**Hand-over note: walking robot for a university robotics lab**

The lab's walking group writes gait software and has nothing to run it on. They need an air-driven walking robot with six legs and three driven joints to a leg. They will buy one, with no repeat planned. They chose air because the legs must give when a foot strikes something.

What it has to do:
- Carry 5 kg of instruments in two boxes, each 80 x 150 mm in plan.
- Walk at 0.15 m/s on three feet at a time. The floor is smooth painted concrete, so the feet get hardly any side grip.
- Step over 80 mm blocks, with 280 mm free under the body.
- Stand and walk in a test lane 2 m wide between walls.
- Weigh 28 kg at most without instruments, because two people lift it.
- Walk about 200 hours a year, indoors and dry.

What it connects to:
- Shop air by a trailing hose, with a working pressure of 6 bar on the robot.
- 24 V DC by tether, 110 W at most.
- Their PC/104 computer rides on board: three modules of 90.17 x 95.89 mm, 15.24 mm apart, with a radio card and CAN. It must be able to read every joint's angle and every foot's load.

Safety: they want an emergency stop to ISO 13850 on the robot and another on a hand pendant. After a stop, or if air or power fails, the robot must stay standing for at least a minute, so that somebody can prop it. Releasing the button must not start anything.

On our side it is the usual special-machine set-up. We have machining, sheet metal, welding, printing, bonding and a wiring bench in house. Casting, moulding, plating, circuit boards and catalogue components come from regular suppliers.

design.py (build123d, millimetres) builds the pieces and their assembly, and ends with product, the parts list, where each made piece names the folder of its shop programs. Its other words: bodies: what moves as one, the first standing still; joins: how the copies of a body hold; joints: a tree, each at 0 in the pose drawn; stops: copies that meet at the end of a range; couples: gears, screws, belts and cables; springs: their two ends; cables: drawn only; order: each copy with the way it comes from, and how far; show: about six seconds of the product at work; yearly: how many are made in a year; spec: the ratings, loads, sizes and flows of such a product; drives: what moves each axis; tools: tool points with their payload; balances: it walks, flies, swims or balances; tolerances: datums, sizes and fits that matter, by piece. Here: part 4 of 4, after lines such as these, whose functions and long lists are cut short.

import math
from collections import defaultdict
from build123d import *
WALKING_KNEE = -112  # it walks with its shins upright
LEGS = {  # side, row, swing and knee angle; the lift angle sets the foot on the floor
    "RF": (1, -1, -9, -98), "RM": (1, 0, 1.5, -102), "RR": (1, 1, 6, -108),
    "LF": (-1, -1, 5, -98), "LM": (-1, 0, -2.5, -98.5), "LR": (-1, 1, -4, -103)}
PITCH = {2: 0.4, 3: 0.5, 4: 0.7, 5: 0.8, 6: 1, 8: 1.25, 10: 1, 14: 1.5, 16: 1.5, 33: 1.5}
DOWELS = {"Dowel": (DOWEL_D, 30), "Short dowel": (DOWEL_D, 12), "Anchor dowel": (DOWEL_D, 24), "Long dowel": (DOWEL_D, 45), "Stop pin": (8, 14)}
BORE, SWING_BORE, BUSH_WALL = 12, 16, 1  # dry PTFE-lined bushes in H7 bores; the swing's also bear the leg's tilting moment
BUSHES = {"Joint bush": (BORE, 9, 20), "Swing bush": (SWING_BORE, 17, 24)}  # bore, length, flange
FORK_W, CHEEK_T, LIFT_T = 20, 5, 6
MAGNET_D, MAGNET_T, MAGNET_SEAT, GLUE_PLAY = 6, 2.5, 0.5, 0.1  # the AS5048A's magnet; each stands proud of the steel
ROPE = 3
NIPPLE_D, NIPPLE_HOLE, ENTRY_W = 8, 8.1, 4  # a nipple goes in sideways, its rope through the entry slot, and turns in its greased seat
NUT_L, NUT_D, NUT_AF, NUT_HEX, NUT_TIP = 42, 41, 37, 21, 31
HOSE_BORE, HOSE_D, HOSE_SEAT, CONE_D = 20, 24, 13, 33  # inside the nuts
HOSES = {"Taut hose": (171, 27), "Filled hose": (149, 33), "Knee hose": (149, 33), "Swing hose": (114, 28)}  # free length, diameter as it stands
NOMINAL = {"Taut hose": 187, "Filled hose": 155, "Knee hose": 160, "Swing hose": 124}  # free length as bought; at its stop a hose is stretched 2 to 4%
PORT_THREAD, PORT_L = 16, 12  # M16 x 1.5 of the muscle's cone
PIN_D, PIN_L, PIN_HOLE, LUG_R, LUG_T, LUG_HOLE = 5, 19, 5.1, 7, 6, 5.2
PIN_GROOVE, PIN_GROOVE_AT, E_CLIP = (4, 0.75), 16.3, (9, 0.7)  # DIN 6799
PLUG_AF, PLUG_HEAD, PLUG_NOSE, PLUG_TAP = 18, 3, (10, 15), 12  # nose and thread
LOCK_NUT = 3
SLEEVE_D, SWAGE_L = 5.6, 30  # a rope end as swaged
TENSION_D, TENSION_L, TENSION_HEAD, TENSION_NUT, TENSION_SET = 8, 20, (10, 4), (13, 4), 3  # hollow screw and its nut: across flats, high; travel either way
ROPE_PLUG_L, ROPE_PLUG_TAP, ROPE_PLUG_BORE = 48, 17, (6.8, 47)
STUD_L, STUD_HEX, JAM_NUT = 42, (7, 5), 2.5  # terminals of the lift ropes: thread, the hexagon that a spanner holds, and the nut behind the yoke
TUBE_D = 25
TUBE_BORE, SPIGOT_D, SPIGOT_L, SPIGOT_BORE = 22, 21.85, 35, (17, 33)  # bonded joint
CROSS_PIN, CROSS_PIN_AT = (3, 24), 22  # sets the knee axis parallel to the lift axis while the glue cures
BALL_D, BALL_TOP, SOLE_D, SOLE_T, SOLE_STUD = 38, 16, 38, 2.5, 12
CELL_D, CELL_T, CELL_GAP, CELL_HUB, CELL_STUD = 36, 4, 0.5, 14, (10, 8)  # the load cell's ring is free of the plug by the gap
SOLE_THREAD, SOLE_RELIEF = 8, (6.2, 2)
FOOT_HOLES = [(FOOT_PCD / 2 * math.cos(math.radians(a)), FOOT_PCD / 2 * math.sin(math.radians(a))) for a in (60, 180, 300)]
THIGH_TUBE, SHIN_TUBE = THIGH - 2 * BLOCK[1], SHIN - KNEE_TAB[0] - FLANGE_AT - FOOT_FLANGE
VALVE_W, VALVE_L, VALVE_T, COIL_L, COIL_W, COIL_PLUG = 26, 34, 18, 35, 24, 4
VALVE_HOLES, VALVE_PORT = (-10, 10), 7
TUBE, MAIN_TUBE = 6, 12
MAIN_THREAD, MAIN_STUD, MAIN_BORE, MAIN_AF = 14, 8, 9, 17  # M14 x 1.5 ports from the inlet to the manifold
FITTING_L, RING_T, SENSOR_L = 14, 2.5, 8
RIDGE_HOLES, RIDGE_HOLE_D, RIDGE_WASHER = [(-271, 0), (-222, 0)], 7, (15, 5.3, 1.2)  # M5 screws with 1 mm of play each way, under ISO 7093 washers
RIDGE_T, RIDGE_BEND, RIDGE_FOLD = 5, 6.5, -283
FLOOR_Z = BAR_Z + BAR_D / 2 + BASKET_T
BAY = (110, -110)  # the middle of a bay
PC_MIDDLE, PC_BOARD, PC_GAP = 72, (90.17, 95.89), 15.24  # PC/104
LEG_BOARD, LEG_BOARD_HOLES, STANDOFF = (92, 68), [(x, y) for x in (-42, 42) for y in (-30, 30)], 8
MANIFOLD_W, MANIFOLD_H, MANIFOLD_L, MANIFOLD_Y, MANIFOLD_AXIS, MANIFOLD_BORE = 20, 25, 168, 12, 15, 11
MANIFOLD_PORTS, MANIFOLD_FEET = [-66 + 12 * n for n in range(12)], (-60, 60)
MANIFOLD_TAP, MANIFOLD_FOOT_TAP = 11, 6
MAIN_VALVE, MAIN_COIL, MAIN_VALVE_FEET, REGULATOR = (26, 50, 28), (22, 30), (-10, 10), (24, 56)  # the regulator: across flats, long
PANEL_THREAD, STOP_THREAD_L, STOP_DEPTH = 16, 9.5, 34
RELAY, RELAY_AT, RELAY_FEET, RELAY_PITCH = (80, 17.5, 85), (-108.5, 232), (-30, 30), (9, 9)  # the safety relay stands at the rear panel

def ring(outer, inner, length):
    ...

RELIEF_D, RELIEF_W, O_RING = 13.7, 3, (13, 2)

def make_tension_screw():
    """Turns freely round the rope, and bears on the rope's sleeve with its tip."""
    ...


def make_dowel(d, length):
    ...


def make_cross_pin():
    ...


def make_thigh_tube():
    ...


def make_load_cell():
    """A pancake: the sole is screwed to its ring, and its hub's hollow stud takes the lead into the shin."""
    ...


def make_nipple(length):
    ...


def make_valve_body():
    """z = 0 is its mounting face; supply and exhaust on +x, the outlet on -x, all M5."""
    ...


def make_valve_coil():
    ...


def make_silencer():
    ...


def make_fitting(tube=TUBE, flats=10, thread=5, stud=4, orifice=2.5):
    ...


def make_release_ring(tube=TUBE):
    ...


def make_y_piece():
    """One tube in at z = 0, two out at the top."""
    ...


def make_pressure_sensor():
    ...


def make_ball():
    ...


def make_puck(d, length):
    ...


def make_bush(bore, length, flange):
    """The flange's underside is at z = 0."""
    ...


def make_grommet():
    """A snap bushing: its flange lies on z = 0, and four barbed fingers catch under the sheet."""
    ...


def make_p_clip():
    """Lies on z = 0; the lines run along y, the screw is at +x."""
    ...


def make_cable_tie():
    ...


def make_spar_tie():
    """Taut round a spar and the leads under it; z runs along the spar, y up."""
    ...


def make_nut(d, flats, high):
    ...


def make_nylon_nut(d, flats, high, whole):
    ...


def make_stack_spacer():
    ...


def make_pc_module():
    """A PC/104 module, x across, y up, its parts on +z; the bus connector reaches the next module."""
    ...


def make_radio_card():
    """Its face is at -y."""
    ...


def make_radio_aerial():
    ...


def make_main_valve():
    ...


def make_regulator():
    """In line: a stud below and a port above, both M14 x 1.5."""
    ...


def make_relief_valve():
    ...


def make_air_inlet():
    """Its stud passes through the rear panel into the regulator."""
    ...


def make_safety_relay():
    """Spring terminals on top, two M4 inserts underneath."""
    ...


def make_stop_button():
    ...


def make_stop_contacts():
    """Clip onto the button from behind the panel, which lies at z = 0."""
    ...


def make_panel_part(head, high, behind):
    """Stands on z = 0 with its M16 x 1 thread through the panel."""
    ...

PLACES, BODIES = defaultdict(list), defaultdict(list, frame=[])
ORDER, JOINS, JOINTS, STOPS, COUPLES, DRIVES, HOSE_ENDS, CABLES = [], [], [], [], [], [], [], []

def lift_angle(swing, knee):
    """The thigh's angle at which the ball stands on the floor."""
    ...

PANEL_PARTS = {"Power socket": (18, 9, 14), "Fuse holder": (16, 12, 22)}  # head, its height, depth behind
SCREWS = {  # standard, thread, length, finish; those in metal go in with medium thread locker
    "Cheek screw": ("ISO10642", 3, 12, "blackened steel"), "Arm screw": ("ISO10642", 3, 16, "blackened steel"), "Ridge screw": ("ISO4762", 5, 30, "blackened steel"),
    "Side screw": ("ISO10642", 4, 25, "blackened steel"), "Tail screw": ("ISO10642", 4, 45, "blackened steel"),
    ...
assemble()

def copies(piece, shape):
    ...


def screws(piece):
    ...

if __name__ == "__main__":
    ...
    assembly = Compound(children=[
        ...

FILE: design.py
        *copies("Stud nut", make_nylon_nut(5, 8, 4.7, 6.2)),  # Stud nut
        *copies("Jam nut", make_nut(5, 8, JAM_NUT)),  # Jam nut
        *copies("Rope terminal", ring(SLEEVE_D, ROPE, SWAGE_L)),  # Rope terminal
        *copies("Tension screw", make_tension_screw()),  # Tension screw
        *copies("Tension nut", make_nut(TENSION_D, *TENSION_NUT)),  # Tension nut
        *copies("Lock nut", make_nut(6, 10, LOCK_NUT)),  # Lock nut
        *copies("Nipple", make_nipple(LIFT_T)),  # Nipple
        *copies("Long nipple", make_nipple(FORK_W)),  # Long nipple
        *copies("Joint bush", make_bush(*BUSHES["Joint bush"])),  # Joint bush
        *copies("Swing bush", make_bush(*BUSHES["Swing bush"])),  # Swing bush
        *copies("Dowel", make_dowel(*DOWELS["Dowel"])),  # Dowel
        *copies("Short dowel", make_dowel(*DOWELS["Short dowel"])),  # Short dowel
        *copies("Anchor dowel", make_dowel(*DOWELS["Anchor dowel"])),  # Anchor dowel
        *copies("Long dowel", make_dowel(*DOWELS["Long dowel"])),  # Long dowel
        *copies("Stop pin", make_dowel(*DOWELS["Stop pin"])),  # Stop pin
        *copies("Cross pin", make_cross_pin()),  # Cross pin
        *copies("Grommet", make_grommet()),  # Grommet
        *copies("P-clip", make_p_clip()),  # P-clip
        *copies("Clip nut", make_nylon_nut(4, 7, 3.2, 5)),  # Clip nut
        *copies("Cable tie", make_cable_tie()),  # Cable tie
        *copies("Spar tie", make_spar_tie()),  # Spar tie
        *copies("Magnet", make_puck(MAGNET_D, MAGNET_T)),  # Magnet
        *copies("Ridge washer", ring(*RIDGE_WASHER)),  # Ridge washer
        *copies("Thigh tube", make_thigh_tube()),  # Thigh tube
        *copies("Shin tube", ring(TUBE_D, TUBE_BORE, SHIN_TUBE)),  # Shin tube
        *copies("Load cell", make_load_cell()),  # Load cell
        *copies("Ball foot", make_ball()),  # Ball foot
        *copies("Valve body", make_valve_body()),  # Valve body
        *copies("Valve coil", make_valve_coil()),  # Valve coil
        *copies("Silencer", make_silencer()),  # Silencer
        *copies("Fitting", make_fitting()),  # Fitting
        *copies("Fitting ring", make_release_ring()),  # Fitting ring
        *copies("Y-piece", make_y_piece()),  # Y-piece
        *copies("Main fitting", make_fitting(MAIN_TUBE, MAIN_AF, MAIN_THREAD, MAIN_STUD, MAIN_BORE)),  # Main fitting
        *copies("Main fitting ring", make_release_ring(MAIN_TUBE)),  # Main fitting ring
        *copies("Pressure sensor", make_pressure_sensor()),  # Pressure sensor
        *copies("Main valve", make_main_valve()),  # Main valve
        *copies("Regulator", make_regulator()),  # Regulator
        *copies("Relief valve", make_relief_valve()),  # Relief valve
        *copies("Computer module", make_pc_module()),  # Computer module
        *copies("Stack spacer", make_stack_spacer()),  # Stack spacer
        *copies("Radio card", make_radio_card()),  # Radio card
        *copies("Radio aerial", make_radio_aerial()),  # Radio aerial
        *copies("Stack nut", make_nut(3, 5.5, 2.4)),  # Stack nut
        *copies("Cover nut", make_nut(3, 5.5, 1.5)),  # Cover nut
        *copies("Standoff", ring(4.2, 3, STANDOFF)),  # Standoff
        *copies("Air inlet", make_air_inlet()),  # Air inlet
        *copies("Power socket", make_panel_part(*PANEL_PARTS["Power socket"])),  # Power socket
        *copies("Fuse holder", make_panel_part(*PANEL_PARTS["Fuse holder"])),  # Fuse holder
        *copies("Stop button", make_stop_button()),  # Stop button
        *copies("Stop contacts", make_stop_contacts()),  # Stop contacts
        *copies("Safety relay", make_safety_relay()),  # Safety relay
        *copies("Panel nut", make_nut(PANEL_THREAD, 19, 3)),  # Panel nut
        *screws("Cheek screw"),  # Cheek screw
        *screws("Arm screw"),  # Arm screw
        *screws("Ridge screw"),  # Ridge screw
        *screws("Side screw"),  # Side screw
        *screws("Tail screw"),  # Tail screw
        *screws("Flange screw"),  # Flange screw
        *screws("Board screw"),  # Board screw
        *screws("Floor screw"),  # Floor screw
        *screws("Shaft screw"),  # Shaft screw
        *screws("Wing screw"),  # Wing screw
        *screws("Horn screw"),  # Horn screw
        *screws("Anchor screw"),  # Anchor screw
        *screws("Yoke screw"),  # Yoke screw
        *screws("Valve screw"),  # Valve screw
        *screws("Stack screw"),  # Stack screw
        *screws("Frame screw"),  # Frame screw
        *screws("Sole screw"),  # Sole screw
        *screws("Stop screw"),  # Stop screw
        *screws("Clip screw"),  # Clip screw
        *screws("Encoder screw"),  # Encoder screw
        *screws("Keeper screw"),  # Keeper screw
        *screws("Cover screw"),  # Cover screw
        *screws("Basket screw"),  # Basket screw
    ])

MADE = {  # material and finish: pieces
    ("aluminium 7075-T6", "aluminium"): ["Lift pulley", "Knee pulley", "Knee drum", "Hip link", "Thigh hub", "Muscle horn", "Cross anchor", "Shin socket", "Ridge anchor", "Hip top plate", "Hip bottom plate", "Spar", "Sole"],
    ("aluminium 7075-T6", "black anodised aluminium"): ["Yoke"],
    ("aluminium 6061-T6", "aluminium"): ["Swing cheek", "Air adapter", "End plug", "Rope plug", "Foot plug", "Manifold", "Long rail left", "Long rail right", "Short rail left", "Short rail right",
                                        "End block left", "End block right", "Bar socket", "Magnet holder"],
    ("aluminium 6061-T6", "#6d7174 anodised aluminium"): ["Foot collar"],
    ("aluminium 6061-T4", "aluminium"): ["Guard bar"],
    ("aluminium 5052-H32", "aluminium"): ["End beam", "Stop bracket", "Basket", "Ridge plate"],
    ("aluminium 5052-H32", "black anodised aluminium"): ["Encoder arm"],
    ("alloy steel 42CrMo4", "steel"): ["Joint shaft", "Lift shaft", "Swing shaft"],
    ("aluminium 7075-T6", "#a39a8c anodised aluminium"): ["Shaft flange"],
    ("stainless steel 304", "stainless steel"): ["Rope keeper"],
    ("acetal (POM)", "#3f464d plastic"): ["Encoder plate", "Valve plate", "Valve riser", "Computer frame"],
    ("FR4", "#6a2a22 plastic"): ["Encoder board", "Thigh board", "Knee board"],
    ("FR4", "black plastic"): ["Leg board"]}
MUSCLE = "pneumatic muscle actuator Festo MAS-20, 6 bar, 1700 N, nominal lengths {}, {}, {} and {}".format(*NOMINAL.values())
ROPE_END = f"wire rope end: stop sleeve swaged on {ROPE} mm rope, behind a hollow tension screw M{TENSION_D} x {TENSION_L}"
VALVE = "fast-switching pneumatic solenoid valve 3/3, M5, closed at rest, non-return in its supply port, vent seat lifts at 7 bar, manual overrides, two coils 24 V 2 W"
FITTING, MAIN_FITTING = "miniature push-in fitting M5 with hexagon socket and sealing ring, 6 mm tube, 10 bar", "push-in fitting M14 x 1.5 with sealing ring, 12 mm tube, 10 bar"
COMPUTER = "PC/104 computer stack 24 V 15 W: supply module with a 24 V input and a 0.5 A low-side output, CPU with CAN and watchdog, PC Card carrier with radio card"
STOP_BUTTON = "latching mushroom stop switch for a 16 mm hole, 2 NC, 5 A"
BLUE, BLACK = "#4a56b8 plastic", "black plastic"


def bought(name, material, finish, grams, *threads):
    return {"bought": name, "material": material, "finish": finish, "grams": grams, **({"threads": list(threads)} if threads else {})}


def thread(male, d, start, end, pitch=None):
    return {"male": male, "d": d, "pitch": pitch or PITCH[d], "from": list(start), "to": list(end)}


def stud(d, length, pitch=None):
    return thread(True, d, (0, 0, 0), (0, 0, -length), pitch)


PIECES = {
    **{name: {"folder": name.lower().replace(" ", "_"), "material": material, "finish": finish} for (material, finish), names in MADE.items() for name in names},
    **{name: {"bought": f"{standard} {'' if standard == 'TAPPING' else 'M'}{d}x{length}", "finish": finish} for name, (standard, d, length, finish) in SCREWS.items()},
    "Muscle nut": bought(MUSCLE, "aluminium", "#d6d8da anodised aluminium", 39, thread(False, CONE_D, (0, 0, 1), (0, 0, HOSE_SEAT))),
    "Muscle cone": bought(MUSCLE, "aluminium", "#2b3590 anodised aluminium", 22.7, thread(False, PORT_THREAD, (0, 0, RELIEF_W), (0, 0, HOSE_SEAT)), thread(True, CONE_D, (0, 0, 0), (0, 0, HOSE_SEAT))),
    **{name: bought(MUSCLE, "rubber CR", "black rubber", round(0.17 * (length + 2 * (NUT_L - HOSE_SEAT)))) for name, (length, _) in HOSES.items()},
    "O-ring": {"bought": "ORING {}x{}".format(*O_RING)},
    "Clevis pin": bought(f"headed clevis pin {PIN_D} x {PIN_L} with groove for DIN6799", "free-cutting steel", "zinc steel", 3.3),
    "Pin clip": {"bought": f"DIN6799 {PIN_GROOVE[0]}"},
    "Stud nut": {"bought": "ISO7040 M5"},
    "Jam nut": {"bought": "ISO4035 M5"},
    "Clip nut": {"bought": "ISO10511 M4"},
    **{name: {"bought": f"ISO2338 {d}x{length}"} for name, (d, length) in DOWELS.items()},
    "Cross pin": bought("slotted spring pin {} x {}".format(*CROSS_PIN), "stainless spring steel 301", "stainless steel", 0.8),
    "Tension nut": {"bought": f"ISO4035 M{TENSION_D}"},
    "Lock nut": {"bought": "ISO4035 M6"},
    "Stack nut": {"bought": "ISO4032 M3"},
    "Cover nut": {"bought": "ISO4035 M3", "finish": "stainless steel"},
    "Standoff": {"bought": f"STANDOFF M3x{STANDOFF}"},
    "Magnet": {"bought": f"MAGNET {MAGNET_D}x{MAGNET_T}"},  # magnetised across
    "Ridge washer": bought("large washer {1} x {0} x {2} to ISO 7093-1, 300 HV".format(*RIDGE_WASHER), "steel", "zinc steel", 1.5),
    **{name: bought(f"flanged composite bush {bore} x {bore + 2 * BUSH_WALL} x {length}, flange {flange}", "mild steel strip with sintered bronze and PTFE lining", "tin-plated steel", round(bore * (0.1 + 0.026 * length), 1))
       for name, (bore, length, flange) in BUSHES.items()},
    # Ropes are 3 mm, 7 x 19, grade 2160, and break at 7000 N: five times the pull in the stance, four times the peak. They are bought made up with their ends, and proof-loaded to 3400 N.
    "Rope terminal": bought(ROPE_END, "stainless steel", "stainless steel", 4.1),
    "Tension screw": bought(ROPE_END, "steel", "zinc steel", 8.2, stud(TENSION_D, TENSION_L)),
    "Rope stud": bought(f"stud terminal M5 x {STUD_L} with hexagon, swaged on wire rope", "stainless steel", "stainless steel", 12.3, thread(True, 5, (0, 0, 0), (0, 0, STUD_L))),
    "Nipple": bought(f"barrel nipple {NIPPLE_D} x {LIFT_T}, brazed on splayed wire rope", "steel", "zinc steel", 2.4),
    "Long nipple": bought(f"barrel nipple {NIPPLE_D} x {FORK_W}, brazed on splayed wire rope", "steel", "zinc steel", 7.9),
    "Grommet": {**bought(f"nylon snap bushing grommet for a 20 mm hole, 20 x 17, {RIDGE_T} mm panel", "PA6", BLACK, 0.9), "flexible": True},
    "P-clip": {**bought("nylon P-clip 10 mm, 10 wide, M4, black", "PA6", BLACK, 0.85), "flexible": True},
    "Cable tie": {**bought("cable tie 3.6 x 140, nylon, 180 N", "PA6", BLACK, 0.7), "flexible": True},
    "Spar tie": {**bought("cable tie 3.6 x 140, nylon, 180 N", "PA6", BLACK, 0.6), "flexible": True},
    "Thigh tube": bought(f"roll-wrapped carbon fibre tube {TUBE_D} x {TUBE_BORE}, {THIGH_TUBE} long, cross-drilled at both ends", "carbon fibre", "#1c1d1e plastic", 49),
    "Shin tube": bought(f"roll-wrapped carbon fibre tube {TUBE_D} x {TUBE_BORE}, {SHIN_TUBE} long", "carbon fibre", "#1c1d1e plastic", 73),
    "Load cell": bought(f"pancake load cell {CELL_D} x {CELL_T} with M10 x 1 stud, 500 N, side load 250 N, 8 N m, amplified, 3.3 V", "stainless steel", "blackened steel", 26,
                        thread(True, CELL_STUD[0], (0, 0, CELL_T), (0, 0, CELL_T + CELL_STUD[1])), *[thread(False, 2, (*p, 0), (*p, CELL_T - CELL_GAP)) for p in FOOT_HOLES]),
    "Ball foot": bought("rubber ball foot 38 with M8 insert", "rubber NR", "black rubber", 38, thread(False, SOLE_THREAD, (0, 0, BALL_TOP), (0, 0, BALL_TOP - SOLE_STUD - 2))),

    "Valve body": bought(VALVE, "aluminium", "#b9bbbd anodised aluminium", 32, *[thread(False, 5, (s * VALVE_W / 2, y, VALVE_T / 2), (s * (VALVE_W / 2 - 6), y, VALVE_T / 2)) for s, y in ((1, VALVE_PORT), (1, -VALVE_PORT), (-1, 0))]),
    "Valve coil": bought(VALVE, "PBT", BLACK, 30),
    "Silencer": bought("sintered bronze silencer M5", "bronze", "brass", 3, stud(5, 4)),
    "Fitting": bought(FITTING, "brass", "nickel", 4, stud(5, 4)),
    "Fitting ring": bought(FITTING, "acetal (POM)", BLUE, 0.2),
    "Main fitting": bought(MAIN_FITTING, "brass", "nickel", 18, stud(MAIN_THREAD, MAIN_STUD)),
    "Main fitting ring": bought(MAIN_FITTING, "acetal (POM)", BLUE, 0.4),
    "Y-piece": bought("push-in Y-connector, 6 mm tube, 10 bar", "PBT", BLACK, 5),
    "Pressure sensor": bought("miniature pressure sensor M5 with sealing ring, 10 bar, ratiometric, 3.3 V", "stainless steel", "stainless steel", 3, stud(5, 4)),
    "Main valve": bought("pneumatic soft-start and exhaust solenoid valve 3/2, M14 x 1.5, 9 mm bore, vents at rest, 24 V 3 W", "aluminium", BLACK, 165,
                         *[thread(False, MAIN_THREAD, (0, s * MAIN_VALVE[1] / 2, MANIFOLD_AXIS), (0, s * (MAIN_VALVE[1] / 2 - MANIFOLD_TAP), MANIFOLD_AXIS)) for s in (1, -1)],
                         *[thread(False, 4, (0, y, 0), (0, y, 8)) for y in MAIN_VALVE_FEET], thread(False, 5, (MAIN_VALVE[0] / 2, 0, MANIFOLD_AXIS), (MAIN_VALVE[0] / 2 - 6, 0, MANIFOLD_AXIS))),
    "Regulator": bought("in-line pressure regulator M14 x 1.5 with sealing ring, 9 mm bore, preset 6 bar, 16 bar in", "aluminium", "aluminium", 68, stud(MAIN_THREAD, MAIN_STUD),
                        thread(False, MAIN_THREAD, (0, 0, REGULATOR[1]), (0, 0, REGULATOR[1] - MANIFOLD_TAP))),
    "Relief valve": bought("relief valve M14 x 1.5 with sealing ring, opens at 6.3 bar", "brass", "brass", 30, stud(MAIN_THREAD, MAIN_STUD)),
    "Computer module": bought(COMPUTER, "FR4", "#1c3a24 plastic", 110),
    "Stack spacer": bought(f"PC/104 hex spacer M3 x {PC_GAP}, male and female", "aluminium", "aluminium", 1.1, stud(3, 9), thread(False, 3, (0, 0, PC_GAP), (0, 0, PC_GAP - 10))),
    "Radio card": bought(COMPUTER, "steel", "#4f6fc0 paint", 30),
    "Radio aerial": bought(COMPUTER, "ABS", BLACK, 15),
    "Stop button": bought(STOP_BUTTON, "PA6", "red plastic", 11, stud(PANEL_THREAD, STOP_THREAD_L, 1)),
    "Stop contacts": bought(STOP_BUTTON, "PA6", "grey plastic", 6),
    "Safety relay": bought("safety relay 24 V 2 W, two stop channels, monitored manual reset, 3 NO and 1 NC force-guided contacts 6 A", "PA6", "dark grey plastic", 105,
                           *[thread(False, 4, (x, 0, 0), (x, 0, 8)) for x in RELAY_FEET]),
    "Air inlet": bought("quick coupling plug with non-return valve, M14 x 1.5 with thread sealant, 9 mm bore", "brass", "nickel", 30, stud(MAIN_THREAD, MAIN_STUD)),
    "Power socket": bought("circular panel socket 16 mm, 8 pins, 24 V 5 A", "zinc", "nickel", 14, stud(PANEL_THREAD, 10, 1)),
    "Fuse holder": bought("panel fuse holder 16 mm with slow fuse 5 x 20, 5 A", "PBT", BLACK, 9, stud(PANEL_THREAD, 10, 1)),
    "Panel nut": bought("panel nut M16 x 1", "brass", "nickel", 3, thread(False, PANEL_THREAD, (0, 0, 0), (0, 0, 3), 1))}
PORT_STUD = thread(True, PORT_THREAD, (0, 0, RELIEF_W), (0, 0, PORT_L))
PIECES["End plug"]["threads"] = [PORT_STUD, thread(False, 6, (0, 0, -PLUG_HEAD), (0, 0, PLUG_TAP - PLUG_HEAD))]
PIECES["Rope plug"]["threads"] = [PORT_STUD, thread(False, TENSION_D, (0, 0, -PLUG_HEAD), (0, 0, ROPE_PLUG_TAP - PLUG_HEAD))]

TRIPODS = (("RF", "LM", "RR"), ("LF", "RM", "LR"))
STRIDE, STEP_UP, TUCK = 14, 14, 6


def stance(leg, swing, up=0, tuck=0):
    side, _, drawn_swing, drawn_knee = LEGS[leg]
    lift = lift_angle(swing, WALKING_KNEE) - lift_angle(drawn_swing, drawn_knee)
    return {f"{leg} swing": -swing * side - drawn_swing, f"{leg} lift": round(lift + up, 1), f"{leg} knee": WALKING_KNEE - tuck - drawn_knee}


def move(seconds, *poses):
    return {"move": {joint: angle for pose in poses for joint, angle in pose.items()}, "seconds": seconds}


def gait(carrying, stepping):
    """Half a tripod cycle: three legs rise, swing forward and come down, while the others push back."""
    return [move(0.6, *[stance(leg, 0, STEP_UP, TUCK) for leg in stepping], *[stance(leg, 0) for leg in carrying]),
            move(0.6, *[stance(leg, STRIDE) for leg in stepping], *[stance(leg, -STRIDE) for leg in carrying])]


product = {
    "name": "Pneumatic hexapod walking robot",
    "yearly": 1,
    "pieces": PIECES,
    "bodies": dict(BODIES),
    # The frame's rails, beams, sockets and bars are TIG-welded; the carbon tubes are bonded with epoxy.
    "joins": JOINS,
    # Matched sets: their dowel holes are drilled and reamed 5 H7 through all pieces at once, and the pieces then stay together.
    # An anchor is pushed home in its spar's slot and clamped; a socket is screwed between its two pulleys, with a 12 mm mandrel through their bores.
    "tolerances": {"together": [["Spar", "Ridge anchor"], ["Shin socket", "Knee pulley"]]},
    "joints": JOINTS,
    # A pin or two screws' heads meet the end of a slot. The lengthening hose is stretched over the last 4 to 11 degrees, and cushions the knock.
    "stops": STOPS,
    # Ropes only pull, and the opposed muscle keeps each taut; a tension screw or a stud's nut sets its length by 3 mm either way.
    # Vented, a rope goes slack, but stays in its groove: under a keeper (lift), between the pulleys (knee), or behind the rail's end (swing).
    "couples": COUPLES,
    "springs": HOSE_ENDS,
    # On six feet the lift needs 26 N m with the payload. Walking on three, on a floor that gives no grip, it needs up to 55 N m empty and 66 with the payload, of the 103 that it has;
    # with the shins splayed as drawn, 71 and 85. Its bushes and the taut opposed pair take 7 more.
    # At the end of a stride the swing needs 15 N m and 5 for its bushes, of 23; the knee needs 20, of 44. No brakes: shut valves hold the air, and the air holds the joint.
    "drives": DRIVES,
    "tools": [{"on": "Basket-1", "at": [*BAY, FLOOR_Z], "payload_kg": 5}],
    "balances": True,
    # Air: the compressor and its receiver stand beside the track. 12 mm hose > inlet with non-return valve > regulator, 6 bar > main valve > manifold with relief valve > 24 tubes > 36 valves > 48 muscles.
    # No muscle can blow back into the line, so it keeps its air when the line falls or is pulled off. It vents only through its valve's silencer:
    # by its vent coil, by that coil's override button (the dump for service, with the body propped), or over 7 bar.
    # 24 V by tether, 4 A at most: socket > 5 A fuse > computer (0.6 A), the leg boards' logic (0.3 A) and the safety relay (0.1 A),
    # and fuse > the relay's three contacts > the coils of two chains of three leg boards (1.5 A each) and the main valve (0.13 A), whose return the computer switches.
    # Each of the relay's two channels runs through the stop switch on the tether's pendant and one contact of the stop button. A stop drops all coils:
    # the main valve vents the manifold, the 36 valves shut, and the robot stands on its trapped air.
    # The relay stays off when the button is released, until the reset button on the pendant, out of the legs' reach, is pressed and let go. That moves nothing either:
    # the computer reads the relay's NC contact and each leg board its coil rail, and they keep their outputs off until a start command, which takes the angles as they stand and fills the manifold softly.
    # Leg board: resettable fuses of 1.1 A (coils) and 0.2 A (logic), 12 MOSFETs with diodes for the coils (83 mA each, six on at once), a 3.3 V converter for the controller and sensors,
    # and CAN along the chain to the computer, with a switched 120 ohm termination.
    # Four looms to the thigh and knee boards, each with 24 V, two coils, 3.3 V, ground, two pressures and one angle (lift, knee) or the foot's load cell.
    # The swing joint's four coils, two pressure sensors and encoder go straight to the leg board.
    "cables": CABLES,
    "order": ORDER,
    "show": [*gait(*TRIPODS), *gait(*TRIPODS[::-1]), *gait(*TRIPODS), *gait(*TRIPODS[::-1]),
             {"move": {f"{leg} {joint}": 0 for leg in LEGS for joint in ("swing", "lift", "knee")}, "seconds": 0.5},
             {"move": {"RF lift": 17, "RF knee": 18}, "seconds": 0.7}, {"move": {"RF lift": 0, "RF knee": 0}, "seconds": 0.7}],
    "spec": {"grams": 28000,
             "volts": 24, "watts": 110,
             "flows": [{"of": "air", "bar": 6, "bore": 2.5, "in": [0, MANIFOLD_Y + MANIFOLD_L / 2 + FITTING_L - 1, FLOOR_Z + MANIFOLD_AXIS],
                        "out": [MANIFOLD_W / 2 + FITTING_L - 1, MANIFOLD_Y + MANIFOLD_PORTS[-1], FLOOR_Z + MANIFOLD_AXIS]}]}}
